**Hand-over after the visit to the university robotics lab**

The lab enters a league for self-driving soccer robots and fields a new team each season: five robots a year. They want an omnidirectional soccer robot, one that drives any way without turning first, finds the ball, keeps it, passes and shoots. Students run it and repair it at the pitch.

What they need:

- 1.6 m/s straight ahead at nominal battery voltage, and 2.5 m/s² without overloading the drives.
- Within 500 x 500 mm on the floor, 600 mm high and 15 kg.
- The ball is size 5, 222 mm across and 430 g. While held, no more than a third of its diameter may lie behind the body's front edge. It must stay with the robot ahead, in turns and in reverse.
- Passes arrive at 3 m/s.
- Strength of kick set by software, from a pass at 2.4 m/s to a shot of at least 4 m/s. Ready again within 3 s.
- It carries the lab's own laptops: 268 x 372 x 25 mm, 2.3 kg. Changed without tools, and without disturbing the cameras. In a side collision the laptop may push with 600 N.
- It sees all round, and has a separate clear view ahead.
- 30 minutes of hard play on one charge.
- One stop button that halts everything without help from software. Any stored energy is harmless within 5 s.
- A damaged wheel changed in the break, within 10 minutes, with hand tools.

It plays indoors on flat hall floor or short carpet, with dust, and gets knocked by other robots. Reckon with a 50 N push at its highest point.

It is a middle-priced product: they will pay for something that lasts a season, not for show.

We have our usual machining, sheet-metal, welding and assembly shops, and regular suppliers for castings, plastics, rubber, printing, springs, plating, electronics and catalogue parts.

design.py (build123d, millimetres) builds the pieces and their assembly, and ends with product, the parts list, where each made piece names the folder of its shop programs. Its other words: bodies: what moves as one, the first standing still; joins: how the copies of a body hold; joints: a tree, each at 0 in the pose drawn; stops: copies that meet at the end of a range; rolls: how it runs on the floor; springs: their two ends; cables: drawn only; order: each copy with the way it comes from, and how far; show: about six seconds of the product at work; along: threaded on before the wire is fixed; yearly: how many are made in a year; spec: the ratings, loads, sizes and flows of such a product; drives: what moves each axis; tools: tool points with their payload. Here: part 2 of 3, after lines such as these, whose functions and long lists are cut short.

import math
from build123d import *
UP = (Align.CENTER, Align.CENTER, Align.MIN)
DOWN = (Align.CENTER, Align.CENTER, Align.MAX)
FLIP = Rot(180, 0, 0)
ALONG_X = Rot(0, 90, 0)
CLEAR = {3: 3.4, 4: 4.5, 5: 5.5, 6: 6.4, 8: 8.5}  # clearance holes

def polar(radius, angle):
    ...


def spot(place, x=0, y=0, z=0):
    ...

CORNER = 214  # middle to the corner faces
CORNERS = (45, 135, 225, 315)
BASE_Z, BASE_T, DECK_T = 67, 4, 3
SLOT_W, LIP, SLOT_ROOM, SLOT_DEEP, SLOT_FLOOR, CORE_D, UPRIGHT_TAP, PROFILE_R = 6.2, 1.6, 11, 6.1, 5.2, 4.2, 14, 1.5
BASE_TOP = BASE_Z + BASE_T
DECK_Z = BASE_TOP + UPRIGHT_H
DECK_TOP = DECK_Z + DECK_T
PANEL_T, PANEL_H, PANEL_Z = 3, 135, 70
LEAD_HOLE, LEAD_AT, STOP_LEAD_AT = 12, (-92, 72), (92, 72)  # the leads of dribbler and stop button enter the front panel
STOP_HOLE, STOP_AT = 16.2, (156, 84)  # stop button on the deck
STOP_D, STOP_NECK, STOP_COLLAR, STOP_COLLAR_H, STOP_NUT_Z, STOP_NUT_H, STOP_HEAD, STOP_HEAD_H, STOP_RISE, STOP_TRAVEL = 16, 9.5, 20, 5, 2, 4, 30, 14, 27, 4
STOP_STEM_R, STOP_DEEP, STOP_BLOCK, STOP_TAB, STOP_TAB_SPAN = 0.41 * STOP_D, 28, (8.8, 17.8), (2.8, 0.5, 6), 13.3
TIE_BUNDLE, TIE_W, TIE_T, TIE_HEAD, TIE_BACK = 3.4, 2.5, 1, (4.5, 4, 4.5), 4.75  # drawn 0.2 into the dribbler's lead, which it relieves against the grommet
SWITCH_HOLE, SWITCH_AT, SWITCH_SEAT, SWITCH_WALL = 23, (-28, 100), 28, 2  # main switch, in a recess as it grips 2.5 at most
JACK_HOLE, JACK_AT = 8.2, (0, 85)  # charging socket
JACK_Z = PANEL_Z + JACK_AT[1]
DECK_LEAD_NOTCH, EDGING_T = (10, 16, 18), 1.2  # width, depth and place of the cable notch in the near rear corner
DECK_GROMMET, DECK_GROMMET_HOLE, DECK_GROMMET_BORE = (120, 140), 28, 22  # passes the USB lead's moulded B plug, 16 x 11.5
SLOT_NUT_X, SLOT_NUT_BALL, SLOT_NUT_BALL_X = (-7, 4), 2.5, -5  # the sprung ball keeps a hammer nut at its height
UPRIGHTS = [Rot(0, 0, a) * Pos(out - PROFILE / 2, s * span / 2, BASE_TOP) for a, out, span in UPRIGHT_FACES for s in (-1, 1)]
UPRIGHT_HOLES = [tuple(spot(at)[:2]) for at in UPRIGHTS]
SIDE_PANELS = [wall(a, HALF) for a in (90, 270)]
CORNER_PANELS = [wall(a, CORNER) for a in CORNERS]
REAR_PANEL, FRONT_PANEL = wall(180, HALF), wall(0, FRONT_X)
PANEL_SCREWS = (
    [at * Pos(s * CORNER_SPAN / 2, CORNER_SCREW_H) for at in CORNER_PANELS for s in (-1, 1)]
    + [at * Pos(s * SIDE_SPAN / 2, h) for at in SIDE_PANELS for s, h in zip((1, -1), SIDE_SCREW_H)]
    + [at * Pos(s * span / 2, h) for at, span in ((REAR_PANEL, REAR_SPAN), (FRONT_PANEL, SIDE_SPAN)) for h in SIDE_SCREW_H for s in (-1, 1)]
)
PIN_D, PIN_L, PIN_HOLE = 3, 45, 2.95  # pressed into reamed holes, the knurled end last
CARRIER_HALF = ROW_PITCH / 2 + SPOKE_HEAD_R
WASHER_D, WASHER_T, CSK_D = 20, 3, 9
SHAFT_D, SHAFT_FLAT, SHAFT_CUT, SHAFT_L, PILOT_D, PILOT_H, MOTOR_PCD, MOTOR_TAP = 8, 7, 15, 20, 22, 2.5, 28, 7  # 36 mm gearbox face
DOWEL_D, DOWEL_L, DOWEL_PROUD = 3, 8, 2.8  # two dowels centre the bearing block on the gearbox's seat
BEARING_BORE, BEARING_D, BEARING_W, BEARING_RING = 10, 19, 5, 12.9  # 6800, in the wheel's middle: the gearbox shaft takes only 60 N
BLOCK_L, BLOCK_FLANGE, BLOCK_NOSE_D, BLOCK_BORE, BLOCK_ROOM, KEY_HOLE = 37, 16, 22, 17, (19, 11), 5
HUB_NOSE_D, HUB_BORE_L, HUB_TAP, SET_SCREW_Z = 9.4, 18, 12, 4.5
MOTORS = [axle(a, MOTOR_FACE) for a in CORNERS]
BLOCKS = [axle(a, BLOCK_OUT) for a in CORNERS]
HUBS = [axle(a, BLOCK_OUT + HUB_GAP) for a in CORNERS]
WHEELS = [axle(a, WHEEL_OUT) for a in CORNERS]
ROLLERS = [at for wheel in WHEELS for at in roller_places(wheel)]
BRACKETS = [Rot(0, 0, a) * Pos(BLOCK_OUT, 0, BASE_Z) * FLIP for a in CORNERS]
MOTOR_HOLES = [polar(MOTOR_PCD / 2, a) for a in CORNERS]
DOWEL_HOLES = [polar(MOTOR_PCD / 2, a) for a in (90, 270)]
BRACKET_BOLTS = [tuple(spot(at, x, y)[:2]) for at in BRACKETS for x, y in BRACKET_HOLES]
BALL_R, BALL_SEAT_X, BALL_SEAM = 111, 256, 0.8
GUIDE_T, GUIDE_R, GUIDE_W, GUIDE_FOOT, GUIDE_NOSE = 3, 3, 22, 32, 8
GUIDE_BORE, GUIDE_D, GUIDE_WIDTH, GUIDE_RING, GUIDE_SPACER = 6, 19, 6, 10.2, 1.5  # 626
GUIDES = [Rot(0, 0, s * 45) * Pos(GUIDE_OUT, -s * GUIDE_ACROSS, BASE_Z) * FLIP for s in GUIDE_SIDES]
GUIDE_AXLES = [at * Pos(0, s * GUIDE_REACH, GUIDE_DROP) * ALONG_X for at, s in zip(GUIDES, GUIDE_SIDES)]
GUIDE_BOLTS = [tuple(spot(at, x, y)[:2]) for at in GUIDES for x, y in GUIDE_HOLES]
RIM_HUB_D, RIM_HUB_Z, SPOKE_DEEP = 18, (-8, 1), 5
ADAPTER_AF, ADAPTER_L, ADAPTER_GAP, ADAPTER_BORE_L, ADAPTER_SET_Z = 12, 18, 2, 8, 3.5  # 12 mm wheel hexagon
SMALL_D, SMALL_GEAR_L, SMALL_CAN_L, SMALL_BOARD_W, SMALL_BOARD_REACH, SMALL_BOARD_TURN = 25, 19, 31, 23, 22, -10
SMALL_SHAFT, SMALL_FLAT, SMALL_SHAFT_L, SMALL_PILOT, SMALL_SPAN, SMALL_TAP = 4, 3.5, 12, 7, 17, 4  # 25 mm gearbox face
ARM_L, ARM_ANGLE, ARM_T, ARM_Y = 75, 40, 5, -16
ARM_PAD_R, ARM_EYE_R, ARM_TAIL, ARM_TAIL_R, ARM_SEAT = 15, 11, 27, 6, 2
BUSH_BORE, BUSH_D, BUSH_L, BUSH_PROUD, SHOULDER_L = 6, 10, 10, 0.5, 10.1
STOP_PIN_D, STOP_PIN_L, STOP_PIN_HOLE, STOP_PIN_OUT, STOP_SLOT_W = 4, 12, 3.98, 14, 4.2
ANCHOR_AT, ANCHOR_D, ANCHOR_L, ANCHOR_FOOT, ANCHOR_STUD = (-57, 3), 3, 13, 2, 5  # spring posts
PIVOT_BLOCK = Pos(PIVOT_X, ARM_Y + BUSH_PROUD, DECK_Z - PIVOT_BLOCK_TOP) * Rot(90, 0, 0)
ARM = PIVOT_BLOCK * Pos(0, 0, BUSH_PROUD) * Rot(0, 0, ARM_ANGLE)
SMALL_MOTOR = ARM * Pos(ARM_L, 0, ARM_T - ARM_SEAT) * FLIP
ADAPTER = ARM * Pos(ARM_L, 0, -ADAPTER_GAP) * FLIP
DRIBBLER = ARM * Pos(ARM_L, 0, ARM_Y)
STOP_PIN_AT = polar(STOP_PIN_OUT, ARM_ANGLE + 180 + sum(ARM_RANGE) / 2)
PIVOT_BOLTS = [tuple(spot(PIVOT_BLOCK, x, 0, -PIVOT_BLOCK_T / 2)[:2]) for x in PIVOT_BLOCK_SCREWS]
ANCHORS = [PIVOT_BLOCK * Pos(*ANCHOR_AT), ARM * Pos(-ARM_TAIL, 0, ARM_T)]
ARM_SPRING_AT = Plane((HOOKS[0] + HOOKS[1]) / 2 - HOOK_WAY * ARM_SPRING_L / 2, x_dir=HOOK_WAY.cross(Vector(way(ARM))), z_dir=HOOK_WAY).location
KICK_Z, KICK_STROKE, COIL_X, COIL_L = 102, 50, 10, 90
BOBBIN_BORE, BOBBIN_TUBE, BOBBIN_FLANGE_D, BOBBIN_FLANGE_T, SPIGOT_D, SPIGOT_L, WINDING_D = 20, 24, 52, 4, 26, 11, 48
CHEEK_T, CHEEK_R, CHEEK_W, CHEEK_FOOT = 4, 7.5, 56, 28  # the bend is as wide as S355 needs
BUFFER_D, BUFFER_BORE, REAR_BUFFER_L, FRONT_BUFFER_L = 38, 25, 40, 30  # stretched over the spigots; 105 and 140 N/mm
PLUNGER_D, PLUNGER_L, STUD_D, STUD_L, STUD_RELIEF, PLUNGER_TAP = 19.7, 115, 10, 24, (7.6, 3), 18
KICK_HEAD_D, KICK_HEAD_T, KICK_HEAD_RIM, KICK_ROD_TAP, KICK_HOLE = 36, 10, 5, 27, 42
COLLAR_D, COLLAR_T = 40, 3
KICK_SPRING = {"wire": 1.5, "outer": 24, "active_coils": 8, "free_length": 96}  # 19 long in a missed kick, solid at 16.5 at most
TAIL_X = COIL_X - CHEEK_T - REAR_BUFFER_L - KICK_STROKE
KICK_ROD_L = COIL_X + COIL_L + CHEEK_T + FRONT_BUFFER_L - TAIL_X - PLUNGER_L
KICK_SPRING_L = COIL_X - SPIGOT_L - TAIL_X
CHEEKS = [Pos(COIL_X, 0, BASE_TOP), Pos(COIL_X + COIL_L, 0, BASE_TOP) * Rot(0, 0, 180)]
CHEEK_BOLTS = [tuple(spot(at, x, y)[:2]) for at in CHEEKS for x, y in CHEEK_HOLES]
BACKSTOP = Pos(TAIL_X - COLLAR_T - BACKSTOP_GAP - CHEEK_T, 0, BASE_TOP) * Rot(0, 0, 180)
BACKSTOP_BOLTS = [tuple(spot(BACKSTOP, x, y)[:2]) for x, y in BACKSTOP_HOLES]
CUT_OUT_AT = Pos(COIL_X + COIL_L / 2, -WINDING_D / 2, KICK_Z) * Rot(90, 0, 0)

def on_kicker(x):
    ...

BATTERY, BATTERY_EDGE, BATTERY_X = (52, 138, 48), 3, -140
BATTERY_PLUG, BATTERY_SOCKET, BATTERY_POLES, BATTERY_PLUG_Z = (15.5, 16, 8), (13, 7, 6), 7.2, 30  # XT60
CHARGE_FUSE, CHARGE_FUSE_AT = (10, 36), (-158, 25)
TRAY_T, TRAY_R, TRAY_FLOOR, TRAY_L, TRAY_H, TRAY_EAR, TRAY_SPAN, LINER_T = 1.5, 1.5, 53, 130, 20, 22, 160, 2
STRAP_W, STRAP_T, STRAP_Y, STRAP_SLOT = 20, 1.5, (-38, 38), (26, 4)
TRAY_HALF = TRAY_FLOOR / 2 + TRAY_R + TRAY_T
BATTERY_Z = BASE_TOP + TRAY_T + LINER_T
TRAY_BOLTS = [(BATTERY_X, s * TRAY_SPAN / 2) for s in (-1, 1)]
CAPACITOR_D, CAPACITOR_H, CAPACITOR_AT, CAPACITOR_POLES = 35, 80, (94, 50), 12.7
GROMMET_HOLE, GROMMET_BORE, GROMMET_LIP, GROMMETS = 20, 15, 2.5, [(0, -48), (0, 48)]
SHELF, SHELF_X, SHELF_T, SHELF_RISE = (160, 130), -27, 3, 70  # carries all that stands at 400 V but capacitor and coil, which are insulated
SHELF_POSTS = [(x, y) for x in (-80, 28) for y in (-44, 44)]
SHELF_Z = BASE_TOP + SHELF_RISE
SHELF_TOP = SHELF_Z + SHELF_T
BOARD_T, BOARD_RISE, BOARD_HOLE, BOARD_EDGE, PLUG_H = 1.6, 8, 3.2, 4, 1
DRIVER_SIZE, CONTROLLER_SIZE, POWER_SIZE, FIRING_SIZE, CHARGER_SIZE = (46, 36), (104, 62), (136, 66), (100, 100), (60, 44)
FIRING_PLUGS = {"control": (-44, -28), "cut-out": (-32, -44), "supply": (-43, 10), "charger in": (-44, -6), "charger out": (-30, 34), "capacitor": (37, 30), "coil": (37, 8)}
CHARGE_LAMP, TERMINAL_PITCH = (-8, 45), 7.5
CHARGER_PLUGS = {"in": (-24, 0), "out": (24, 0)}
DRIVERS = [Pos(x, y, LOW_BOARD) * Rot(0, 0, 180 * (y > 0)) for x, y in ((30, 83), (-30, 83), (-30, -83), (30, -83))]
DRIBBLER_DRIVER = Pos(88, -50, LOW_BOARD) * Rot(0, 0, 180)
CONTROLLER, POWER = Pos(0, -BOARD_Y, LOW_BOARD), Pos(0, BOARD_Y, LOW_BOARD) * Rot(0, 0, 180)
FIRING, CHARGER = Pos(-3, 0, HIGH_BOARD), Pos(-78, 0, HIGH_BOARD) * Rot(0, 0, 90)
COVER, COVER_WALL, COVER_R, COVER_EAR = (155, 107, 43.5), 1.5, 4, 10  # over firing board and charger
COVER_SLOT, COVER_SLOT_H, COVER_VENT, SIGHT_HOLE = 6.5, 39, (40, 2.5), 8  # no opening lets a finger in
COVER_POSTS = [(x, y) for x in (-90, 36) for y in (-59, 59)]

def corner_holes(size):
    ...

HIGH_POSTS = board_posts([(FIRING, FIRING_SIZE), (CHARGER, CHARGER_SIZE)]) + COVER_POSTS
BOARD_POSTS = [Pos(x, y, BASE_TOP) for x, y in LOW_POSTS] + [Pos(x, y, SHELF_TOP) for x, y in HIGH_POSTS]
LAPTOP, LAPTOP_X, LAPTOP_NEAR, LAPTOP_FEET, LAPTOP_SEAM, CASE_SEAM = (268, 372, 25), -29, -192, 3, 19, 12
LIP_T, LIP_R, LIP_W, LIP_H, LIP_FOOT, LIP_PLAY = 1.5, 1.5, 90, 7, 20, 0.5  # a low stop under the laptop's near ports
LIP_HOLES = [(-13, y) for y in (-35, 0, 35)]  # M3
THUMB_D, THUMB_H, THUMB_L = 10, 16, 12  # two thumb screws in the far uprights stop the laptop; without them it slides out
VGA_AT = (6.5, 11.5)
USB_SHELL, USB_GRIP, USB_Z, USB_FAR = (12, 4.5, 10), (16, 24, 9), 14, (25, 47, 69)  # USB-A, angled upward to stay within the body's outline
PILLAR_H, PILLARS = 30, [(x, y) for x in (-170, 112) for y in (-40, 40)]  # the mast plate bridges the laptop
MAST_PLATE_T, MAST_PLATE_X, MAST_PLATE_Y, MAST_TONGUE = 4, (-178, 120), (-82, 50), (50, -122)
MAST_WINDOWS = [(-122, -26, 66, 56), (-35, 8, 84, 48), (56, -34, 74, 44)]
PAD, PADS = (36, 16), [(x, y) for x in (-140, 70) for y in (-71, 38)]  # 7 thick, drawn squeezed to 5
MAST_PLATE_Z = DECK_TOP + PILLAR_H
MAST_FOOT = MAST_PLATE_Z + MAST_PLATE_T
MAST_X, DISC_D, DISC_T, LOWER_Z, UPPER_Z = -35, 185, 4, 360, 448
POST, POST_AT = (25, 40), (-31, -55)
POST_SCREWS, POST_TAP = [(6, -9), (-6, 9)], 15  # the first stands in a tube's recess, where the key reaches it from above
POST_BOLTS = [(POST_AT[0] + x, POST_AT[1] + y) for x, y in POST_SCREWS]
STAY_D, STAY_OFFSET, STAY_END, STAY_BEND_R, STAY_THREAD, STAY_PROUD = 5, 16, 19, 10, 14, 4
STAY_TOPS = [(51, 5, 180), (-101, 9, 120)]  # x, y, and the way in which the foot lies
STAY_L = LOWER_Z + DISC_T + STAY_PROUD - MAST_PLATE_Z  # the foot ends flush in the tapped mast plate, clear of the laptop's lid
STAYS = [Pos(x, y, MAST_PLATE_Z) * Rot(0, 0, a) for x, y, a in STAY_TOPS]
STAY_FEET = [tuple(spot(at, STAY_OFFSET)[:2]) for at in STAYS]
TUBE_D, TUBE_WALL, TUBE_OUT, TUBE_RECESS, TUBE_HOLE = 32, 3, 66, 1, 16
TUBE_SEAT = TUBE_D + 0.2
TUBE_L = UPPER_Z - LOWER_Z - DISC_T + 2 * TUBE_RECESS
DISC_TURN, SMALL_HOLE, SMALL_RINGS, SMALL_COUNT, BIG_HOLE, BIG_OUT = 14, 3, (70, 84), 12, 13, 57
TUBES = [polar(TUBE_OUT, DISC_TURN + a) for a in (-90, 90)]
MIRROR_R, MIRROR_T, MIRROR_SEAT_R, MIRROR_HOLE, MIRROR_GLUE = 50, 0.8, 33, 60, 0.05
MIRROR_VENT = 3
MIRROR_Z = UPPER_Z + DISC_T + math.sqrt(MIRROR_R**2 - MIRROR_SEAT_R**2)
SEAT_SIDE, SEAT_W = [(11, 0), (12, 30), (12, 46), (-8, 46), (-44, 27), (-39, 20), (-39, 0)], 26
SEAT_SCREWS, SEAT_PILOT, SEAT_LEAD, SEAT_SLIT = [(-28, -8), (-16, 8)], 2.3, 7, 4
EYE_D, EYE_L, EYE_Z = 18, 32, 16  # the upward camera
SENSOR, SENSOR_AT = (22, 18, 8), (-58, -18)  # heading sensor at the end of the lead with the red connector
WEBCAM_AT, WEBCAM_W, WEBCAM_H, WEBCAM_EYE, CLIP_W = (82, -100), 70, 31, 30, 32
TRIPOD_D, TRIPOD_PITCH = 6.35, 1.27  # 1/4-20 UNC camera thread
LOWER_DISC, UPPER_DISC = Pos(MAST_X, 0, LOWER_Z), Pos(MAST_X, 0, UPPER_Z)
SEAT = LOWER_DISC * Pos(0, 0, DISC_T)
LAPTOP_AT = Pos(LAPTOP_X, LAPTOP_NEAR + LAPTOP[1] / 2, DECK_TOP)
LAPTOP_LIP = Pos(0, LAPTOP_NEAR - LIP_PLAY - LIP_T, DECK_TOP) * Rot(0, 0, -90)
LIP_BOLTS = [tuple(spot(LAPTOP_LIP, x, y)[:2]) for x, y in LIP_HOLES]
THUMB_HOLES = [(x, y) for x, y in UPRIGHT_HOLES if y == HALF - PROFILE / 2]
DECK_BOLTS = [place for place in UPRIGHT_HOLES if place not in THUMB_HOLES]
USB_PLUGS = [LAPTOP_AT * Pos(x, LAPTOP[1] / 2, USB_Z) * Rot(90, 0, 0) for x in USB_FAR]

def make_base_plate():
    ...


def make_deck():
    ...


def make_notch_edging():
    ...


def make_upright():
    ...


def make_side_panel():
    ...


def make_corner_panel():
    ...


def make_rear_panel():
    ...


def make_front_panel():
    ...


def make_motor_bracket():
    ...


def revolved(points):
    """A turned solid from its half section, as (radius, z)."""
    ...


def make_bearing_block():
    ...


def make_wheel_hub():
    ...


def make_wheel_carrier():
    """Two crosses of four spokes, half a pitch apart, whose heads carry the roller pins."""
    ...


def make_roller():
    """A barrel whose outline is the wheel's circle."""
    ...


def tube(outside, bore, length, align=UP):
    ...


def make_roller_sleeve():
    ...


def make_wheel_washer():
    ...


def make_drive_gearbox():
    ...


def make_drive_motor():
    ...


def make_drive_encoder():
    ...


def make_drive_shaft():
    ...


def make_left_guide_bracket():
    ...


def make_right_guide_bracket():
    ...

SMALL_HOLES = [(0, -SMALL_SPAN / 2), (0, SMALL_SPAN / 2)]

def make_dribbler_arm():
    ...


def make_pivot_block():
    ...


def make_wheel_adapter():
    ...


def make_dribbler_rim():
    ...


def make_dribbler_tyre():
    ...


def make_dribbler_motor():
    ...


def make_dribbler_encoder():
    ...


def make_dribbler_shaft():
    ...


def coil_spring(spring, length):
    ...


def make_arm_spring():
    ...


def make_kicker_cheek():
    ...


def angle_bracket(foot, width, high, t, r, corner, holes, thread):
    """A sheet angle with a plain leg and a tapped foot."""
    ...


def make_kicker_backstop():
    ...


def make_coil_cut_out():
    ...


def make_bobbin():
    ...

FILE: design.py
def plunger_outside():
    r, neck, stud, tip = PLUNGER_D / 2, STUD_RELIEF[0] / 2, STUD_D / 2, PLUNGER_L + STUD_L
    return [(r - 0.5, 0), (r, 0.5), (r, PLUNGER_L - 0.5), (r - 0.5, PLUNGER_L), (neck, PLUNGER_L), (neck, PLUNGER_L + STUD_RELIEF[1]), (stud, PLUNGER_L + STUD_RELIEF[1]), (stud, tip - 1), (stud - 1, tip)]


def make_plunger():
    return revolved([(0, PLUNGER_TAP), (4, PLUNGER_TAP), (4, 0), *plunger_outside(), (0, PLUNGER_L + STUD_L)])


def make_kick_rod():
    r, head, tip = PLUNGER_D / 2, KICK_HEAD_D / 2, KICK_ROD_L + KICK_HEAD_T
    crown = KICK_HEAD_T - KICK_HEAD_RIM
    with BuildPart() as rod:
        with BuildSketch(Plane.XZ):
            with BuildLine():
                Polyline((0, tip), (0, KICK_ROD_TAP), (STUD_D / 2, KICK_ROD_TAP), (STUD_D / 2, 0), (r - 0.5, 0), (r, 0.5), (r, KICK_ROD_L), (head, KICK_ROD_L), (head, tip - crown))
                RadiusArc((0, tip), (head, tip - crown), (head**2 + crown**2) / (2 * crown))
            make_face()
        revolve(axis=Axis.Z)
    return rod.part


def make_plunger_washer():
    return tube(COLLAR_D, CLEAR[8], COLLAR_T)


def make_kicker_spring():
    return coil_spring(KICK_SPRING, KICK_SPRING_L)


def make_capacitor():
    with BuildPart() as can:
        Cylinder(CAPACITOR_D / 2, CAPACITOR_H, align=UP)
        fillet(can.edges().filter_by(GeomType.CIRCLE), 1.5)
        Cylinder(8 / 2, 12, align=DOWN)  # M8 stud
        with Locations(*[(0, s * CAPACITOR_POLES / 2, CAPACITOR_H) for s in (-1, 1)]):
            Cylinder(4, 6, align=UP)
    return can.part


# ================================================================ battery and boards
def make_battery_tray():
    with BuildPart() as tray:
        with BuildSketch(Plane.XZ):
            with Locations((0, TRAY_H)):
                RectangleRounded(2 * TRAY_HALF, 2 * TRAY_H, TRAY_R + TRAY_T)
                RectangleRounded(2 * (TRAY_HALF - TRAY_T), 2 * (TRAY_H - TRAY_T), TRAY_R, mode=Mode.SUBTRACT)
                Rectangle(4 * TRAY_HALF, 2 * TRAY_H, align=(Align.CENTER, Align.MIN), mode=Mode.SUBTRACT)
        extrude(amount=TRAY_L / 2, both=True)
        with BuildSketch():
            SlotCenterToCenter(TRAY_SPAN, TRAY_EAR, rotation=90)
            with Locations((0, -TRAY_SPAN / 2), (0, TRAY_SPAN / 2)):
                Circle(CLEAR[4] / 2, mode=Mode.SUBTRACT)
        extrude(amount=TRAY_T)
    return tray.part


def make_tray_liner():
    wide, high = 2 * (TRAY_HALF - TRAY_T), TRAY_H - TRAY_T
    with BuildPart() as liner:
        with BuildSketch(Plane.XZ):
            with Locations((0, high)):
                RectangleRounded(wide, 2 * high, TRAY_R)
                Rectangle(wide - 2 * LINER_T, 2 * (high - LINER_T), mode=Mode.SUBTRACT)
                Rectangle(2 * wide, 2 * high, align=(Align.CENTER, Align.MIN), mode=Mode.SUBTRACT)
        extrude(amount=TRAY_L / 2, both=True)
        Box(wide - 2 * LINER_T, BATTERY[1] + 2 * LINER_T, LINER_T, align=UP)
    return liner.part


def make_battery():
    with BuildPart() as battery:
        Box(*BATTERY, align=UP)
        fillet(battery.edges().filter_by(Axis.Y), BATTERY_EDGE)
        with Locations((0, BATTERY[1] / 2, BATTERY_PLUG_Z)):
            Box(BATTERY_SOCKET[0], 2 * BATTERY_SOCKET[1], BATTERY_SOCKET[2] - 0.06, mode=Mode.SUBTRACT)
    return battery.part


def make_battery_plug():
    with BuildPart() as plug:
        Box(*BATTERY_PLUG, align=(Align.CENTER, Align.MIN, Align.CENTER))
        chamfer(plug.edges().filter_by(Axis.Y).group_by(Axis.X)[-1], 1)  # the key
        Box(*BATTERY_SOCKET, align=(Align.CENTER, Align.MAX, Align.CENTER))
    return plug.part


def make_cable_tie():
    with BuildPart() as tie:
        add(tube(TIE_BUNDLE + 2 * TIE_T, TIE_BUNDLE, TIE_W, Align.CENTER))
        with Locations(((TIE_BUNDLE + TIE_HEAD[0]) / 2 + TIE_T / 4, 0, 0)):
            Box(*TIE_HEAD)
    return tie.part


def make_battery_strap():
    """A loop under the base, round the tray and over the battery."""
    high, shoulder = BATTERY_Z - BASE_Z + BATTERY[2], BASE_T + TRAY_H
    half = [(TRAY_HALF, 0), (TRAY_HALF, shoulder), (BATTERY[0] / 2, high - 2 * BATTERY_EDGE), (BATTERY[0] / 2, high)]
    with BuildSketch() as inside:
        Polygon(*half, *[(-x, z) for x, z in reversed(half)], align=None)
        fillet(inside.vertices().group_by(Axis.Y)[-1], BATTERY_EDGE)
    with BuildPart() as strap:
        with BuildSketch(Plane.XZ):
            add(inside.sketch)
            offset(amount=STRAP_T)
            add(inside.sketch, mode=Mode.SUBTRACT)
        extrude(amount=STRAP_W / 2, both=True)
    return strap.part


def make_shelf():
    with BuildPart() as shelf:
        with BuildSketch():
            with Locations((SHELF_X, 0)):
                RectangleRounded(*SHELF, 5)
            for places, d in ((SHELF_POSTS, CLEAR[4]), (HIGH_POSTS, CLEAR[3])):
                with Locations(*places):
                    Circle(d / 2, mode=Mode.SUBTRACT)
        extrude(amount=SHELF_T)
    return shelf.part


def make_kicker_cover():
    """A hood that drops over the wired boards: each lead passes a slot that is open below."""
    long, wide, high = COVER
    at = {name: spot(FIRING, *place) for name, place in FIRING_PLUGS.items()}
    with BuildPart() as cover:
        with BuildSketch():
            with Locations((SHELF_X, 0)):
                RectangleRounded(long, wide, COVER_R)
        extrude(amount=high)
        with BuildSketch(Plane.XY.offset(BOARD_RISE)):
            with Locations(*[(x, y - math.copysign(COVER_EAR / 2, y)) for x, y in COVER_POSTS]):
                SlotCenterToCenter(COVER_EAR, COVER_EAR, rotation=90)
            with Locations(*COVER_POSTS):
                Circle(CLEAR[3] / 2, mode=Mode.SUBTRACT)
        extrude(amount=BOARD_T)
        with BuildSketch():
            with Locations((SHELF_X, 0)):
                RectangleRounded(long - 2 * COVER_WALL, wide - 2 * COVER_WALL, COVER_R - COVER_WALL)
        extrude(amount=high - COVER_WALL, mode=Mode.SUBTRACT)
        with BuildSketch():
            with Locations(*[(SHELF_X + long / 2, at[name][1]) for name in ("capacitor", "coil")],
                           *[(at[name][0], s * wide / 2) for name, s in (("control", -1), ("cut-out", -1), ("supply", 1))]):
                Rectangle(COVER_SLOT, COVER_SLOT)
        extrude(amount=COVER_SLOT_H, mode=Mode.SUBTRACT)
        with BuildSketch(Plane.XY.offset(high)):
            with Locations(tuple(spot(CHARGER)[:2])), GridLocations(6, 0, 5, 1):
                SlotOverall(*COVER_VENT, rotation=90)
            with Locations(tuple(spot(FIRING, *CHARGE_LAMP)[:2])):
                Circle(SIGHT_HOLE / 2)  # the charge lamp shows here, under the deck's window
        extrude(amount=-COVER_WALL, mode=Mode.SUBTRACT)
    return cover.part


def bare_board(size):
    with BuildPart() as board:
        with BuildSketch():
            Rectangle(*size)
            with Locations(*corner_holes(size)):
                Circle(BOARD_HOLE / 2, mode=Mode.SUBTRACT)
        extrude(amount=BOARD_T)
    return board.part


def make_driver_board():
    return bare_board(DRIVER_SIZE)


def make_dribbler_driver():
    return bare_board(DRIVER_SIZE)


def make_controller_board():
    return bare_board(CONTROLLER_SIZE)


def make_power_board():
    return bare_board(POWER_SIZE)


def make_firing_board():
    return bare_board(FIRING_SIZE)


def make_charger():
    with BuildPart() as charger:
        add(bare_board(CHARGER_SIZE))
        with Locations((0, 0, BOARD_T)):
            Box(20, 22, 16, align=UP)  # transformer
            with Locations((14, 12), (-14, 12)):
                Cylinder(4, 14, align=UP)
            with Locations(*CHARGER_PLUGS.values()):
                Box(8, 10, 10, align=UP)  # terminals
    return charger.part


def make_stop_body():
    with BuildPart() as body:
        Cylinder(STOP_COLLAR / 2, STOP_COLLAR_H, align=UP)
        fillet(body.edges().group_by(Axis.Z)[-1], 1.2)
        Cylinder(STOP_D / 2, STOP_NECK, align=DOWN)
        with Locations((0, 0, STOP_COLLAR_H)):
            Cylinder(STOP_STEM_R + 0.15, 2 * STOP_TRAVEL + 2, mode=Mode.SUBTRACT)  # the head's stem slides here
    return body.part


def make_stop_head():
    with BuildPart() as head:
        with Locations((0, 0, STOP_RISE)):
            Cylinder(STOP_HEAD / 2, STOP_HEAD_H, align=DOWN)
        fillet(head.edges().group_by(Axis.Z)[-1], STOP_HEAD_H / 2)
        fillet(head.edges().group_by(Axis.Z)[0], 1.5)
        with Locations((0, 0, STOP_COLLAR_H - 0.8)):
            Cylinder(STOP_STEM_R, STOP_RISE - STOP_COLLAR_H - 2, align=UP)
        with BuildSketch(Plane.XY.offset(STOP_RISE)):  # arrows that show the way to turn
            for a in (0, 120, 240):
                SlotArc(CenterArc((0, 0), 0.19 * STOP_HEAD, a, 60), 0.035 * STOP_HEAD)
                with Locations(Pos(*polar(0.19 * STOP_HEAD, a)) * Rot(0, 0, a + 30)):
                    RegularPolygon(0.07 * STOP_HEAD, 3)
        extrude(amount=-0.7, mode=Mode.SUBTRACT)
    return head.part


def make_stop_nut():
    with BuildPart() as ring:
        with Locations((0, 0, -STOP_NUT_Z - STOP_NUT_H / 2)):
            Cylinder(STOP_COLLAR / 2, STOP_NUT_H)
            with PolarLocations(STOP_COLLAR / 2, 12):
                Cylinder(1, STOP_NUT_H, mode=Mode.SUBTRACT)
            Cylinder(STOP_D / 2, STOP_NUT_H, mode=Mode.SUBTRACT)
    return ring.part


def make_stop_contacts():
    with BuildPart() as contacts:
        with Locations((0, 0, -STOP_NECK)):
            Box(STOP_COLLAR, STOP_COLLAR, 6, align=DOWN)  # coupling on the body's end
        fillet(contacts.edges().filter_by(Axis.Z), 2)
        with Locations((0, 0, -STOP_DEEP)):
            with GridLocations(STOP_BLOCK[0], 0, 2, 1):
                Box(STOP_BLOCK[0] - 0.3, STOP_BLOCK[1], STOP_DEEP - STOP_NECK - 6, align=UP)
            with GridLocations(STOP_BLOCK[0], STOP_TAB_SPAN, 2, 2):
                Box(*STOP_TAB, align=DOWN)  # solder tabs
    return contacts.part


def make_main_switch():
    r = SWITCH_HOLE / 2 - 0.15
    with BuildPart() as switch:
        Cylinder(13, 2.2, align=UP)
        fillet(switch.edges().group_by(Axis.Z)[-1], 1.1)
        Cylinder(r, 17, align=DOWN)
        with Locations(Pos(0, 0, 2) * Rot(10, 0, 0)):
            Cylinder(9.5, 4)  # rocker
        with BuildSketch(Plane.XZ):
            for s in (-1, 1):
                Polygon((s * (r - 1), -SWITCH_WALL), (s * (r + 0.7), -SWITCH_WALL), (s * (r - 0.4), -16), (s * (r - 1), -16), align=None)
        extrude(amount=2.5, both=True, dir=(0, 1, 0))  # sprung wings
        with Locations((0, -3.5, -17), (0, 3.5, -17)):
            Box(6.3, 0.8, 8, align=DOWN)
    return switch.part


def make_charging_socket():
    return revolved([(0, -13), (3.25, -13), (3.25, -8), (4, -8), (4, 0), (5, 0), (5, 2), (2.85, 2), (2.85, -7), (1, -7), (1, 0), (0, 0)])


def grommet(hole, bore, panel):
    """A push-in grommet: a flange in front, a tapered lip behind."""
    r = hole / 2
    return revolved([(bore / 2, 2), (r + 1.3, 2), (r + 2, 1.3), (r + 2, 0), (r, 0), (r, -panel), (r + 0.8, -panel), (r - 0.5, -panel - GROMMET_LIP), (bore / 2, -panel - GROMMET_LIP)])


# ================================================================ laptop
def laptop_slab(side):
    """The laptop's side outline, as wide as its plan with the round corners."""
    with BuildPart() as slab:
        with BuildSketch(Plane.XZ):
            add(side)
        extrude(amount=LAPTOP[1] / 2, both=True)
        with BuildSketch():
            RectangleRounded(LAPTOP[0] + 1, LAPTOP[1], 8)
        extrude(amount=LAPTOP[2], mode=Mode.INTERSECT)
    return slab.part


def vga_outline(grow):
    with BuildSketch() as outline:
        Trapezoid(17.5 + 2 * grow, 8 + 2 * grow, 80, rotation=180)
        fillet(outline.vertices(), 2 + grow)
    return outline.sketch


def laptop_base():
    half = LAPTOP[0] / 2
    near = Plane.XZ.offset(LAPTOP[1] / 2)
    with BuildSketch() as side:
        Polygon((13 - half, LAPTOP_FEET), (half - 13, LAPTOP_FEET), (half, 14), (half - 1, LAPTOP_SEAM), (-half, LAPTOP_SEAM), (-half, 10), align=None)
        fillet(side.vertices().filter_by(lambda v: v.Y < 12), 8)
    with BuildPart() as base:
        add(laptop_slab(side.sketch))
        with GridLocations(220, 230, 2, 2):
            Cylinder(8, LAPTOP_FEET, align=UP)  # rubber feet
        with BuildSketch(near):
            with Locations((-42, 12)), GridLocations(6.6, 7, 11, 2):
                Rectangle(4.6, 3.6)  # vent
            for x, z, w, h in ((-106, 14.5, 10, 5), (35, 13.5, 12, 4), (35, 10, 6, 3), (75, 14, 13, 5), (93, 14, 13, 5)):
                with Locations((x, z)):
                    Rectangle(w, h)  # power, network and two USB
            with Locations((55, 13.5)):
                Trapezoid(14, 4.5, 65, rotation=180)  # HDMI
            with Locations(VGA_AT):
                add(vga_outline(0))
        extrude(amount=-8, mode=Mode.SUBTRACT)
        with Locations(*[(0, s * LAPTOP[1] / 2, CASE_SEAM) for s in (-1, 1)]):
            Box(LAPTOP[0], 1, 0.5, mode=Mode.SUBTRACT)  # the seam between the case's halves
        with Locations(*[(x, 4.5 - LAPTOP[1] / 2, 15) for x in (75, 93)]):
            Box(11, 7, 1.8)  # USB tongues
        with BuildSketch(Plane.XZ.offset(-LAPTOP[1] / 2)):
            with Locations(*[(x, USB_Z) for x in USB_FAR]):
                Rectangle(USB_SHELL[0], USB_SHELL[1] - 0.06)  # the sockets' springs grip the shell
        extrude(amount=USB_SHELL[2], mode=Mode.SUBTRACT)
    return base.part


def laptop_lid():
    half, top = LAPTOP[0] / 2, LAPTOP[2]
    with BuildSketch() as side:
        Polygon((2 - half, LAPTOP_SEAM), (half, LAPTOP_SEAM), (half, LAPTOP_SEAM + 2), (half - 14, top), (4 - half, top), (2 - half, top - 2), align=None)
    with BuildPart() as lid:
        add(laptop_slab(side.sketch))
        with Locations(*[(0, s * LAPTOP[1] / 2, LAPTOP_SEAM) for s in (-1, 1)]):
            Box(LAPTOP[0], 4, 1, mode=Mode.SUBTRACT)  # the gap between lid and base
    return lid.part


def make_laptop():
    with BuildPart() as laptop:
        add(laptop_base())
        add(laptop_lid())
    return laptop.part


def make_vga_socket():
    with BuildPart() as socket:
        extrude(vga_outline(0), -8)
        with BuildSketch():
            add(vga_outline(-0.7))
            add(vga_outline(-1.3), mode=Mode.SUBTRACT)
            with GridLocations(2.3, 1.8, 5, 3):
                Circle(0.5)
        extrude(amount=-5, mode=Mode.SUBTRACT)
    return socket.part


def make_usb_plug():
    with BuildPart() as plug:
        with Locations((0, -4, 0)):
            Box(*USB_GRIP, align=(Align.CENTER, Align.MIN, Align.MAX))
        fillet(plug.edges().filter_by(Axis.Z), 2)
        Box(*USB_SHELL, align=UP)
    return plug.part


def make_laptop_stop():
    return angle_bracket(LIP_FOOT, LIP_W, LIP_H, LIP_T, LIP_R, 2, LIP_HOLES, 3)


def make_thumb_screw():
    with BuildPart() as screw:
        Cylinder(THUMB_D / 2, THUMB_H, align=UP)  # the knurl is drawn plain
        Cylinder(5 / 2, THUMB_L, align=DOWN)
        chamfer(screw.edges().group_by(Axis.Z)[0] + screw.edges().group_by(Axis.Z)[-1], 0.6)
    return screw.part


# ================================================================ mast
def make_mast_plate():
    (rear, front), (near, far), (tongue_x, tongue_y) = MAST_PLATE_X, MAST_PLATE_Y, MAST_TONGUE
    with BuildPart() as plate:
        with BuildSketch() as plan:
            Polygon((rear, near), (tongue_x, near), (tongue_x, tongue_y), (front - 14, tongue_y), (front - 14, near), (front, -far), (front, far), (rear, far), align=None)
            fillet(plan.vertices(), 6)
            for x, y, w, h in MAST_WINDOWS:
                with Locations((x, y)):
                    RectangleRounded(w, h, 8, mode=Mode.SUBTRACT)
            for places, d in ((PILLARS, CLEAR[4]), (POST_BOLTS, CLEAR[5]), (STAY_FEET, STAY_D), ([WEBCAM_AT], 6.8)):
                with Locations(*places):
                    Circle(d / 2, mode=Mode.SUBTRACT)
        extrude(amount=MAST_PLATE_T)
    return plate.part


def make_laptop_pad():
    with BuildPart() as pad:
        Box(*PAD, PILLAR_H - LAPTOP[2], align=DOWN)
    return pad.part


def make_mast_post():
    high = LOWER_Z - MAST_FOOT
    with BuildPart() as post:
        Box(*POST, high, align=UP)
        with Locations(*[(x, y, z) for x, y in POST_SCREWS for z in (0, high - POST_TAP)]):
            Cylinder(5 / 2, POST_TAP, align=UP, mode=Mode.SUBTRACT)  # M5
    return post.part


def make_stay():
    with BuildPart() as stay:
        with BuildLine(Plane.XZ):
            FilletPolyline((STAY_OFFSET, 0), (STAY_OFFSET, STAY_END), (0, STAY_L - STAY_END), (0, STAY_L), radius=STAY_BEND_R)
        with BuildSketch():
            with Locations((STAY_OFFSET, 0)):
                Circle(STAY_D / 2)
        sweep()
    return stay.part


def make_lower_disc():
    with BuildPart() as disc:
        with BuildSketch():
            Circle(DISC_D / 2)
            fixings = [(x - MAST_X, y) for x, y in POST_BOLTS + [top[:2] for top in STAY_TOPS]]
            for places, d in ((fixings, CLEAR[5]), (SEAT_SCREWS, CLEAR[3])):
                with Locations(*places):
                    Circle(d / 2, mode=Mode.SUBTRACT)
            with PolarLocations(SMALL_RINGS[1], 4, DISC_TURN + 360 / SMALL_COUNT):
                Circle(SMALL_HOLE / 2, mode=Mode.SUBTRACT)
        extrude(amount=DISC_T)
        with Locations(*[(x, y, DISC_T) for x, y in TUBES]):
            Cylinder(TUBE_SEAT / 2, TUBE_RECESS, align=DOWN, mode=Mode.SUBTRACT)
    return disc.part


def upper_disc_outline():
    spokes = [DISC_TURN + k * 360 / SMALL_COUNT for k in range(SMALL_COUNT) if k % (SMALL_COUNT // 2) != SMALL_COUNT // 4]
    with BuildSketch() as outline:
        Circle(DISC_D / 2)
        Circle(MIRROR_HOLE / 2, mode=Mode.SUBTRACT)
        with Locations(*[polar(r, a) for r in SMALL_RINGS for a in spokes]):
            Circle(SMALL_HOLE / 2, mode=Mode.SUBTRACT)
        with PolarLocations(BIG_OUT, 2, DISC_TURN):
            Circle(BIG_HOLE / 2, mode=Mode.SUBTRACT)
        with Locations(*TUBES):
            Circle(TUBE_HOLE / 2, mode=Mode.SUBTRACT)
    return outline.sketch


def make_upper_disc():
    with BuildPart() as disc:
        extrude(upper_disc_outline(), DISC_T)
        with Locations(*TUBES):
            Cylinder(TUBE_SEAT / 2, TUBE_RECESS, align=UP, mode=Mode.SUBTRACT)
        with Locations((0, 0, MIRROR_Z - UPPER_Z)):
            Sphere(MIRROR_R + MIRROR_GLUE, mode=Mode.SUBTRACT)  # the mirror's seat
    return disc.part


def make_clear_tube():
    return tube(TUBE_D, TUBE_D - 2 * TUBE_WALL, TUBE_L)


def make_mirror_half():
    """A bowl with its pole down and its rim on z = 0."""
    with BuildPart() as half:
        with BuildSketch(Plane.XZ):
            Circle(MIRROR_R)
            Circle(MIRROR_R - MIRROR_T, mode=Mode.SUBTRACT)
            with Locations((MIRROR_VENT / 2, 0)):
                Rectangle(MIRROR_R, MIRROR_R, align=(Align.MIN, Align.MAX), mode=Mode.INTERSECT)
        revolve(axis=Axis.Z)
    return half.part


def make_camera_seat():
    with BuildPart() as seat:
        with BuildSketch(Plane.XZ) as side:
            Polygon(*SEAT_SIDE, align=None)
            fillet(side.vertices().filter_by(lambda v: v.Y > 1), 2)
        extrude(amount=SEAT_W / 2, both=True)
        with Locations((0, 0, EYE_Z)):
            Cylinder(EYE_D / 2 + 0.15, EYE_L, align=UP, mode=Mode.SUBTRACT)
        Cylinder(SEAT_LEAD, EYE_Z, align=UP, mode=Mode.SUBTRACT)
        with Locations((0, 0, 0)):
            Box(60, SEAT_LEAD, EYE_Z - 4, align=(Align.MAX, Align.CENTER, Align.MIN), mode=Mode.SUBTRACT)  # way of the camera's lead
        Box(SEAT_SLIT, SEAT_W, EYE_Z + EYE_L, align=(Align.CENTER, Align.MIN, Align.MIN), mode=Mode.SUBTRACT)  # the lead is laid in here, plug and all
        with Locations(*SEAT_SCREWS):
            Cylinder(SEAT_PILOT / 2, 11, align=UP, mode=Mode.SUBTRACT)
    return seat.part


def make_mirror_camera():
    r = EYE_D / 2
    return revolved([(0, 0), (r, 0), (r, EYE_L - 1), (r - 1, EYE_L), (7, EYE_L), (7, EYE_L + 5), (5, EYE_L + 5), (4, EYE_L + 4), (0, EYE_L + 4.6)])


def make_heading_sensor():
    with BuildPart() as sensor:
        Box(*SENSOR, align=UP)
        fillet(sensor.edges().filter_by(Axis.Z), 2)
    return sensor.part


def make_lead_connector():
    with BuildPart() as connector:
        Box(8, 6, 12)
        with Locations((-4, 0, 0)):
            Box(8, 3, 4)  # latch
    return connector.part


def make_webcam():
    rows = [(7, 26, 22), (11, 12, 10), (17, 4, 3), (24, 0, 0), (28, 1, 1), (30, 4, 4)]  # x, and what the section lacks in width and height
    with BuildPart() as head:
        for x, narrow, low in rows:
            with BuildSketch(Plane.YZ.offset(x)):
                with Locations((0, WEBCAM_EYE)):
                    SlotOverall(WEBCAM_W - narrow, WEBCAM_H - low)
        loft()
        with Locations(Pos(rows[-1][0], 16, WEBCAM_EYE) * ALONG_X):
            Cylinder(7, 2, mode=Mode.SUBTRACT)
            Cylinder(3, 5, mode=Mode.SUBTRACT)  # lens
    with BuildPart() as webcam:
        with BuildSketch(Plane.XZ) as clip:
            Polygon((-25, 0), (22, 0), (22, 5), (19, 7), (-12, 7), (-13, 15), (-8, 19), (1, 19), (2, 11), (14, 17), (14, 25), (-4, 26), (-14, 22), (-21, 23), (-25, 16), align=None)
            fillet(clip.vertices(), 1)
        extrude(amount=CLIP_W / 2, both=True)
        add(head.part)
        Cylinder(TRIPOD_D / 2, 6, align=UP, mode=Mode.SUBTRACT)
    return webcam.part


def make_ball():
    """Twelve pentagons and twenty hexagons, with a seam along each edge."""
    phi = (1 + math.sqrt(5)) / 2
    seeds = {(i * x, j * y, k * z) for x, y, z in ((0, 1, 3 * phi), (1, 2 + phi, 2 * phi), (phi, 2, phi**3)) for i in (-1, 1) for j in (-1, 1) for k in (-1, 1)}
    corners = [Vector(*p[k:], *p[:k]) for p in sorted(seeds) for k in range(3)]
    edges = [(a, b) for n, a in enumerate(corners) for b in corners[:n] if (a - b).length < 2.1]
    with BuildSketch() as seam:
        with Locations((BALL_R, 0)):
            Rectangle(BALL_R / 10, 2 * BALL_R / corners[0].length)
        Circle(BALL_R - BALL_SEAM, mode=Mode.SUBTRACT)
    with BuildPart() as ball:
        Sphere(BALL_R, rotation=(17, 29, 0))
        with BuildSketch(*[Plane((0, 0, 0), x_dir=a + b, z_dir=a.cross(b)) for a, b in edges]):
            add(seam.sketch)
        extrude(amount=BALL_SEAM / 2, both=True, mode=Mode.SUBTRACT)
    return ball.part

# ================================================================ standard parts
def socket_screw(d, length, kind):
    """ISO 4762 ("cap"), 7380 ("button"), 7045 ("pan") or 10642 ("sunk"), with the face that bears, or the flat top of a sunk head, on z = 0."""
    head, high, key = {"cap": {4: (7, 4, 3)}, "button": {3: (5.7, 1.65, 2), 4: (7.6, 2.2, 2.5), 5: (9.5, 2.75, 3), 6: (10.5, 3.3, 4), 8: (14, 4.4, 5), TRIPOD_D: (11, 3.3, 4)},
                       "pan": {2.9: (5.5, 2.4, 3), 3: (5.6, 2.4, 3), 5: (9.5, 3.7, 4.9)}, "sunk": {4: (8.96, 0, 2.5)}}[kind][d]
    r, h, tip = d / 2, head / 2, d * 0.12
    with BuildPart() as screw:
        with BuildSketch(Plane.XZ):
            with BuildLine():
                Polyline((0, high), (0, -length), (r - tip, -length), (r, tip - length), (r, r - h if kind == "sunk" else 0), (h, 0))
                if kind == "cap":
                    Polyline((h, 0), (h, high - 0.4), (h - 0.4, high), (0, high))
                elif kind == "sunk":
                    Line((h, 0), (0, 0))
                else:
                    rim, crown = (0.15 * high, 0.42 * h) if kind == "button" else (0.45 * high, 0.6 * h)
                    Line((h, 0), (h, rim))
                    RadiusArc((crown, high), (h, rim), h)
                    Line((crown, high), (0, high))
            make_face()
        revolve(axis=Axis.Z)
        with BuildSketch(Plane.XY.offset(high)):
            if kind == "pan":
                Rectangle(key, key / 5)
                Rectangle(key / 5, key)
            else:
                RegularPolygon(key / 2, 6, major_radius=False)
        extrude(amount=-0.4 * d, mode=Mode.SUBTRACT)
    return screw.part


def set_screw(d, length):
    with BuildPart() as screw:
        Cylinder(d / 2, length, align=DOWN)
        chamfer(screw.edges().group_by(Axis.Z)[0], 0.12 * d)
        with BuildSketch():
            RegularPolygon(d / 4, 6, major_radius=False)
        extrude(amount=-d / 2, mode=Mode.SUBTRACT)
    return screw.part


def hexagon(flats, high):
    with BuildPart() as bar:
        Cylinder(0.59 * flats, high, align=UP)
        chamfer(bar.edges().filter_by(GeomType.CIRCLE), 0.07 * flats)
        with BuildSketch():
            RegularPolygon(flats / 2, 6, major_radius=False)
        extrude(amount=high, mode=Mode.INTERSECT)
    return bar.part


def nut(d, flats, high, insert=0):
    with BuildPart() as piece:
        add(hexagon(flats, high))
        if insert:
            with Locations((0, 0, high)):
                Cone(0.47 * flats, 0.4 * flats, insert, align=UP)
        Cylinder(d / 2, high + insert, align=UP, mode=Mode.SUBTRACT)
    return piece.part


def standoff(d, flats, high, deep, stud=0):
    with BuildPart() as piece:
        add(hexagon(flats, high))
        with Locations((0, 0, high)):
            Cylinder(d / 2, deep, align=DOWN, mode=Mode.SUBTRACT)
        if stud:
            Cylinder(d / 2, stud, align=DOWN)
        else:
            Cylinder(d / 2, deep, align=UP, mode=Mode.SUBTRACT)
    return piece.part


def dowel(d, length):
    with BuildPart() as pin:
        Cylinder(d / 2, length, align=UP)
        chamfer(pin.edges().filter_by(GeomType.CIRCLE), d / 10)
    return pin.part


def make_hammer_nut():
    low, high = SLOT_NUT_X
    with BuildPart() as piece:
        with BuildSketch(Plane.YZ.offset(low)):
            Polygon((-2.9, 1.3), (-2.9, 0), (-5, 0), (-5, -1.6), (-3.2, -3.4), (3.2, -3.4), (5, -1.6), (5, 0), (2.9, 0), (2.9, 1.3), align=None)
        extrude(amount=high - low, dir=(1, 0, 0))
        with Locations((SLOT_NUT_BALL_X, 0, LIP - SLOT_DEEP + SLOT_NUT_BALL / 2)):
            Sphere(SLOT_NUT_BALL / 2)  # drawn pressed in by the slot's floor
        Cylinder(5 / 2, 10, mode=Mode.SUBTRACT)
    return piece.part


def make_shoulder_screw():
    with BuildPart() as screw:
        add(revolved([(0, -9.5), (2, -9.5), (2.5, -9), (2.5, -2.4), (1.9, -2.4), (1.9, 0), (2.98, 0), (2.98, SHOULDER_L), (5, SHOULDER_L), (5, SHOULDER_L + 4.5), (0, SHOULDER_L + 4.5)]))
        with BuildSketch(Plane.XY.offset(SHOULDER_L + 4.5)):
            RegularPolygon(1.5, 6, major_radius=False)
        extrude(amount=-2.4, mode=Mode.SUBTRACT)
    return screw.part


def make_spring_anchor():
    with BuildPart() as anchor:
        add(hexagon(5.5, ANCHOR_FOOT))
        with Locations((0, 0, -ANCHOR_STUD)):
            Cylinder(ANCHOR_D / 2, ANCHOR_STUD + ANCHOR_L, align=UP)
        with Locations((0, 0, ANCHOR_L)):
            Cylinder(2.5, 1.5, align=UP)
    return anchor.part


THIN_NUT = 2.5
STAY_NUTS = [Pos(x, y, MAST_FOOT) for x, y in STAY_FEET] + [Pos(x, y, z) for z in (LOWER_Z - THIN_NUT, LOWER_Z + DISC_T) for x, y, _ in STAY_TOPS]
POST_SCREW_SEATS = [Pos(x, y, MAST_PLATE_Z) * FLIP for x, y in POST_BOLTS] + [Pos(x, y, LOWER_Z + DISC_T - sunk) for (x, y), sunk in zip(POST_BOLTS, (TUBE_RECESS, 0))]
BASE_BOLTS = [(x, y, BASE_TOP, BASE_Z - GUIDE_T) for x, y in GUIDE_BOLTS] + [(x, y, BASE_TOP + CHEEK_T, BASE_Z) for x, y in CHEEK_BOLTS]
STOP_BUTTON, MAIN_SWITCH, JACK = Pos(*STOP_AT, DECK_TOP), REAR_PANEL * Pos(*SWITCH_AT, SWITCH_WALL), REAR_PANEL * Pos(*JACK_AT, PANEL_T)
ENCODER = SMALL_MOTOR * Pos(0, 0, -SMALL_GEAR_L - SMALL_CAN_L) * Rot(0, 0, -SMALL_BOARD_TURN)

if __name__ == "__main__":
    upright, corner_panel, side_panel, hammer_nut = make_upright(), make_corner_panel(), make_side_panel(), make_hammer_nut()
    bracket, gearbox, motor, encoder, shaft = make_motor_bracket(), make_drive_gearbox(), make_drive_motor(), make_drive_encoder(), make_drive_shaft()
    block, hub, carrier, roller, sleeve, washer = make_bearing_block(), make_wheel_hub(), make_wheel_carrier(), make_roller(), make_roller_sleeve(), make_wheel_washer()
    cheek, strap, driver, anchor, stay, clear_tube = make_kicker_cheek(), make_battery_strap(), make_driver_board(), make_spring_anchor(), make_stay(), make_clear_tube()
    mirror_half, pad, usb_plug, front_grommet = make_mirror_half(), make_laptop_pad(), make_usb_plug(), grommet(LEAD_HOLE, 8, PANEL_T)
    wheel_inner, wheel_outer = tube(BEARING_RING, BEARING_BORE, BEARING_W), tube(BEARING_D, BEARING_RING + 0.4, BEARING_W)
    guide_inner, guide_outer, guide_spacer = tube(GUIDE_RING, GUIDE_BORE, GUIDE_WIDTH), tube(GUIDE_D, GUIDE_RING + 0.6, GUIDE_WIDTH), tube(9, 6.1, GUIDE_SPACER)
    m3x6, m3x25, m4x10, m5x12, m5x16, m6x20 = (socket_screw(d, n, "button") for d, n in ((3, 6), (3, 25), (4, 10), (5, 12), (5, 16), (6, 20)))
    cap_m4x16, cap_m4x8, cap_m4x6, sunk_m4x12 = socket_screw(4, 16, "cap"), socket_screw(4, 8, "cap"), socket_screw(4, 6, "cap"), socket_screw(4, 12, "sunk")
    m3x5, thumb_screw, block_dowel = socket_screw(3, 5, "button"), make_thumb_screw(), dowel(DOWEL_D, DOWEL_L)
    pan_m5x8, pan_m3x6, tapping = socket_screw(5, 8, "pan"), socket_screw(3, 6, "pan"), socket_screw(2.9, 13, "pan")
    lock_m4, lock_m6, thin_m5, nut_m3 = nut(4, 7, 3.2, 1.8), nut(6, 10, 5.2, 1.8), nut(5, 8, THIN_NUT), nut(3, 5.5, 2.4)
    board_post, shelf_post, pillar = standoff(3, 5.5, BOARD_RISE, 6, 6), standoff(4, 7, SHELF_RISE, 10, 6), standoff(4, 7, PILLAR_H, 10)
    pin, hub_set_screw, base_grommet = dowel(PIN_D, PIN_L), set_screw(4, 5), grommet(GROMMET_HOLE, GROMMET_BORE, BASE_T)
    assembly = Compound(children=[
        Pos(0, 0, BASE_Z) * make_base_plate(),  # Base plate-1
        Pos(0, 0, DECK_Z) * make_deck(),  # Deck-1
        *[at * upright for at in UPRIGHTS],  # Upright
        *[Pos(x, y, BASE_Z) * FLIP * m5x12 for x, y in UPRIGHT_HOLES],  # Base screw
        *[Pos(x, y, DECK_TOP) * m5x12 for x, y in DECK_BOLTS],  # Deck screw
        *[at * corner_panel for at in CORNER_PANELS],  # Corner panel
        *[at * side_panel for at in SIDE_PANELS],  # Side panel
        REAR_PANEL * make_rear_panel(),  # Rear panel-1
        FRONT_PANEL * make_front_panel(),  # Front panel-1
        *[at * Pos(0, 0, PANEL_T) * pan_m5x8 for at in PANEL_SCREWS],  # Panel screw
        *[at * Pos(0, 0, -LIP) * Rot(0, 0, 90) * hammer_nut for at in PANEL_SCREWS],  # Hammer nut
        *[Pos(x, y, top) * cap_m4x16 for x, y, top, low in BASE_BOLTS],  # Bracket screw
        *[Pos(x, y, low) * FLIP * lock_m4 for x, y, top, low in BASE_BOLTS],  # Bracket nut
        *[at * bracket for at in BRACKETS],  # Motor bracket
        *[Pos(x, y, BASE_TOP) * cap_m4x8 for x, y in BRACKET_BOLTS],  # Drive unit screw
        *[at * gearbox for at in MOTORS],  # Drive gearbox
        *[at * motor for at in MOTORS],  # Drive motor
        *[at * encoder for at in MOTORS],  # Drive encoder
        *[at * shaft for at in MOTORS],  # Drive shaft
        *[at * block for at in BLOCKS],  # Bearing block
        *[at * Pos(x, y, -DOWEL_PROUD) * block_dowel for at in BLOCKS for x, y in DOWEL_HOLES],  # Block dowel
        *[at * Pos(x, y, BLOCK_FLANGE) * m3x25 for at in BLOCKS for x, y in MOTOR_HOLES],  # Gearbox screw
        *[at * Pos(0, 0, BLOCK_L - BEARING_W) * wheel_inner for at in BLOCKS],  # Wheel bearing inner ring
        *[at * Pos(0, 0, BLOCK_L - BEARING_W) * wheel_outer for at in BLOCKS],  # Wheel bearing outer ring
        *[at * hub for at in HUBS],  # Wheel hub
        *[at * Pos(SHAFT_FLAT - SHAFT_D / 2 + 5, 0, SET_SCREW_Z) * ALONG_X * hub_set_screw for at in HUBS],  # Hub set screw
        *[at * carrier for at in WHEELS],  # Wheel carrier
        *[at * roller for at in ROLLERS],  # Roller
        *[at * sleeve for at in ROLLERS],  # Roller sleeve
        *[at * Pos(0, 0, -PIN_L / 2) * pin for at in ROLLERS],  # Roller pin
        *[at * Pos(0, 0, CARRIER_HALF) * washer for at in WHEELS],  # Wheel washer
        *[at * Pos(0, 0, CARRIER_HALF + WASHER_T) * sunk_m4x12 for at in WHEELS],  # Wheel screw
        GUIDES[0] * make_right_guide_bracket(),  # Right guide bracket-1
        GUIDES[1] * make_left_guide_bracket(),  # Left guide bracket-1
        *[at * guide_spacer for at in GUIDE_AXLES],  # Guide spacer
        *[at * Pos(0, 0, GUIDE_SPACER) * guide_inner for at in GUIDE_AXLES],  # Guide roller inner ring
        *[at * Pos(0, 0, GUIDE_SPACER) * guide_outer for at in GUIDE_AXLES],  # Guide roller outer ring
        *[at * Pos(0, 0, GUIDE_SPACER + GUIDE_WIDTH) * m6x20 for at in GUIDE_AXLES],  # Guide screw
        *[at * Pos(0, 0, -GUIDE_T) * FLIP * lock_m6 for at in GUIDE_AXLES],  # Guide nut
        PIVOT_BLOCK * make_pivot_block(),  # Pivot block-1
        *[Pos(x, y, DECK_TOP) * m4x10 for x, y in PIVOT_BOLTS],  # Pivot block screw
        PIVOT_BLOCK * Pos(*STOP_PIN_AT, ARM_T - STOP_PIN_L) * dowel(STOP_PIN_D, STOP_PIN_L),  # Stop pin-1
        PIVOT_BLOCK * make_shoulder_screw(),  # Shoulder screw-1
        PIVOT_BLOCK * tube(BUSH_D, BUSH_BORE, BUSH_L),  # Arm bush-1
        ARM * make_dribbler_arm(),  # Dribbler arm-1
        *[at * anchor for at in ANCHORS],  # Spring anchor
        ARM_SPRING_AT * make_arm_spring(),  # Arm spring-1
        SMALL_MOTOR * make_dribbler_motor(),  # Dribbler motor-1
        ENCODER * make_dribbler_encoder(),  # Dribbler encoder-1
        SMALL_MOTOR * make_dribbler_shaft(),  # Dribbler shaft-1
        *[SMALL_MOTOR * Pos(x, y, ARM_T - ARM_SEAT) * m3x6 for x, y in SMALL_HOLES],  # Dribbler motor screw
        ADAPTER * Rot(0, 0, -90) * make_wheel_adapter(),  # Wheel adapter-1
        ADAPTER * Pos(SMALL_FLAT - SMALL_SHAFT / 2 + 4, 0, ADAPTER_SET_Z) * ALONG_X * set_screw(3, 4),  # Adapter set screw-1
        DRIBBLER * make_dribbler_rim(),  # Dribbler rim-1
        DRIBBLER * make_dribbler_tyre(),  # Dribbler tyre-1
        DRIBBLER * Pos(0, 0, RIM_HUB_Z[0]) * FLIP * m4x10,  # Rim screw-1
        *[at * cheek for at in CHEEKS],  # Kicker cheek
        on_kicker(COIL_X) * make_bobbin(),  # Bobbin-1
        on_kicker(COIL_X + BOBBIN_FLANGE_T) * tube(WINDING_D, BOBBIN_TUBE, COIL_L - 2 * BOBBIN_FLANGE_T),  # Kicker coil-1
        on_kicker(COIL_X - CHEEK_T - REAR_BUFFER_L) * tube(BUFFER_D, BUFFER_BORE, REAR_BUFFER_L),  # Rear buffer-1
        on_kicker(COIL_X + COIL_L + CHEEK_T) * tube(BUFFER_D, BUFFER_BORE, FRONT_BUFFER_L),  # Front buffer-1
        on_kicker(TAIL_X) * make_plunger(),  # Plunger-1
        on_kicker(TAIL_X + PLUNGER_L) * make_kick_rod(),  # Kick rod-1
        on_kicker(TAIL_X - COLLAR_T) * make_plunger_washer(),  # Plunger washer-1
        on_kicker(TAIL_X - COLLAR_T) * FLIP * socket_screw(8, 16, "button"),  # Plunger screw-1
        on_kicker(TAIL_X) * make_kicker_spring(),  # Kicker spring-1
        CUT_OUT_AT * make_coil_cut_out(),  # Coil cut-out-1
        BACKSTOP * make_kicker_backstop(),  # Kicker backstop-1
        *[Pos(x, y, BASE_Z) * FLIP * m5x12 for x, y in BACKSTOP_BOLTS],  # Backstop screw
        Pos(*CAPACITOR_AT, BASE_TOP) * make_capacitor(),  # Kicker capacitor-1
        Pos(*CAPACITOR_AT, BASE_Z) * FLIP * nut(8, 13, 4),  # Capacitor nut-1
        Pos(BATTERY_X, 0, BASE_TOP) * make_battery_tray(),  # Battery tray-1
        *[Pos(x, y, BASE_TOP + TRAY_T) * cap_m4x6 for x, y in TRAY_BOLTS],  # Tray screw
        Pos(BATTERY_X, 0, BASE_TOP + TRAY_T) * make_tray_liner(),  # Tray liner-1
        Pos(BATTERY_X, 0, BATTERY_Z) * make_battery(),  # Battery-1
        Pos(BATTERY_X, BATTERY[1] / 2, BATTERY_Z + BATTERY_PLUG_Z) * make_battery_plug(),  # Battery plug-1
        Pos(*CHARGE_FUSE_AT, JACK_Z) * Rot(-90, 0, 0) * dowel(*CHARGE_FUSE),  # Charge fuse-1
        *[Pos(BATTERY_X, y, BASE_Z) * strap for y in STRAP_Y],  # Battery strap
        *[Pos(x, y, BASE_TOP) * base_grommet for x, y in GROMMETS],  # Base grommet
        *[FRONT_PANEL * Pos(*at, PANEL_T) * front_grommet for at in (LEAD_AT, STOP_LEAD_AT)],  # Front grommet
        FRONT_PANEL * Pos(*LEAD_AT, -TIE_BACK) * make_cable_tie(),  # Cable tie-1
        Pos(*DECK_GROMMET, DECK_TOP) * grommet(DECK_GROMMET_HOLE, DECK_GROMMET_BORE, DECK_T),  # Deck grommet-1
        Rot(0, 0, CORNERS[2]) * Pos(CORNER, DECK_LEAD_NOTCH[2], DECK_Z) * make_notch_edging(),  # Notch edging-1
        *[Pos(x, y, BASE_TOP) * shelf_post for x, y in SHELF_POSTS],  # Shelf standoff
        Pos(0, 0, SHELF_Z) * make_shelf(),  # Shelf-1
        *[Pos(x, y, SHELF_TOP) * m4x10 for x, y in SHELF_POSTS],  # Shelf screw
        *[at * board_post for at in BOARD_POSTS],  # Board standoff
        *[Pos(x, y, SHELF_Z) * FLIP * nut_m3 for x, y in HIGH_POSTS],  # Standoff nut
        *[at * Pos(0, 0, BOARD_RISE + BOARD_T) * pan_m3x6 for at in BOARD_POSTS],  # Board screw
        *[at * driver for at in DRIVERS],  # Driver board
        DRIBBLER_DRIVER * make_dribbler_driver(),  # Dribbler driver-1
        CONTROLLER * make_controller_board(),  # Controller board-1
        POWER * make_power_board(),  # Power board-1
        FIRING * make_firing_board(),  # Firing board-1
        CHARGER * make_charger(),  # Capacitor charger-1
        Pos(0, 0, SHELF_TOP) * make_kicker_cover(),  # Kicker cover-1
        STOP_BUTTON * make_stop_body(),  # Stop button body-1
        STOP_BUTTON * make_stop_head(),  # Stop button head-1
        STOP_BUTTON * Pos(0, 0, STOP_NUT_Z - DECK_T) * make_stop_nut(),  # Stop button nut-1
        STOP_BUTTON * make_stop_contacts(),  # Stop button contacts-1
        MAIN_SWITCH * make_main_switch(),  # Main switch-1
        JACK * make_charging_socket(),  # Charging socket-1
        JACK * Pos(0, 0, -PANEL_T) * FLIP * nut(8, 13, 4),  # Socket nut-1
        LAPTOP_AT * make_laptop(),  # Laptop-1
        LAPTOP_AT * Pos(VGA_AT[0], -LAPTOP[1] / 2, VGA_AT[1]) * Rot(90, 0, 0) * make_vga_socket(),  # Laptop VGA socket-1
        *[at * usb_plug for at in USB_PLUGS],  # USB plug
        LAPTOP_LIP * make_laptop_stop(),  # Laptop stop-1
        *[Pos(x, y, DECK_Z) * FLIP * m3x5 for x, y in LIP_BOLTS],  # Laptop stop screw
        *[Pos(x, y, DECK_TOP) * thumb_screw for x, y in THUMB_HOLES],  # Thumb screw
        *[Pos(x, y, DECK_TOP) * pillar for x, y in PILLARS],  # Mast pillar
        *[Pos(x, y, z) * turn * m4x10 for z, turn in ((DECK_Z, FLIP), (MAST_FOOT, Rot(0, 0, 0))) for x, y in PILLARS],  # Pillar screw
        Pos(0, 0, MAST_PLATE_Z) * make_mast_plate(),  # Mast plate-1
        *[Pos(x, y, MAST_PLATE_Z) * pad for x, y in PADS],  # Laptop pad
        Pos(*POST_AT, MAST_FOOT) * make_mast_post(),  # Mast post-1
        *[at * m5x16 for at in POST_SCREW_SEATS],  # Post screw
        *[at * stay for at in STAYS],  # Stay
        *[at * thin_m5 for at in STAY_NUTS],  # Stay nut
        LOWER_DISC * make_lower_disc(),  # Lower disc-1
        UPPER_DISC * make_upper_disc(),  # Upper disc-1
        *[SEAT * Pos(x, y, -TUBE_RECESS) * clear_tube for x, y in TUBES],  # Clear tube
        *[Pos(MAST_X, 0, MIRROR_Z) * Rot(a, 0, 0) * mirror_half for a in (0, 180)],  # Mirror half
        SEAT * make_camera_seat(),  # Camera seat-1
        *[LOWER_DISC * Pos(x, y) * FLIP * tapping for x, y in SEAT_SCREWS],  # Seat screw
        SEAT * Pos(0, 0, EYE_Z) * make_mirror_camera(),  # Mirror camera-1
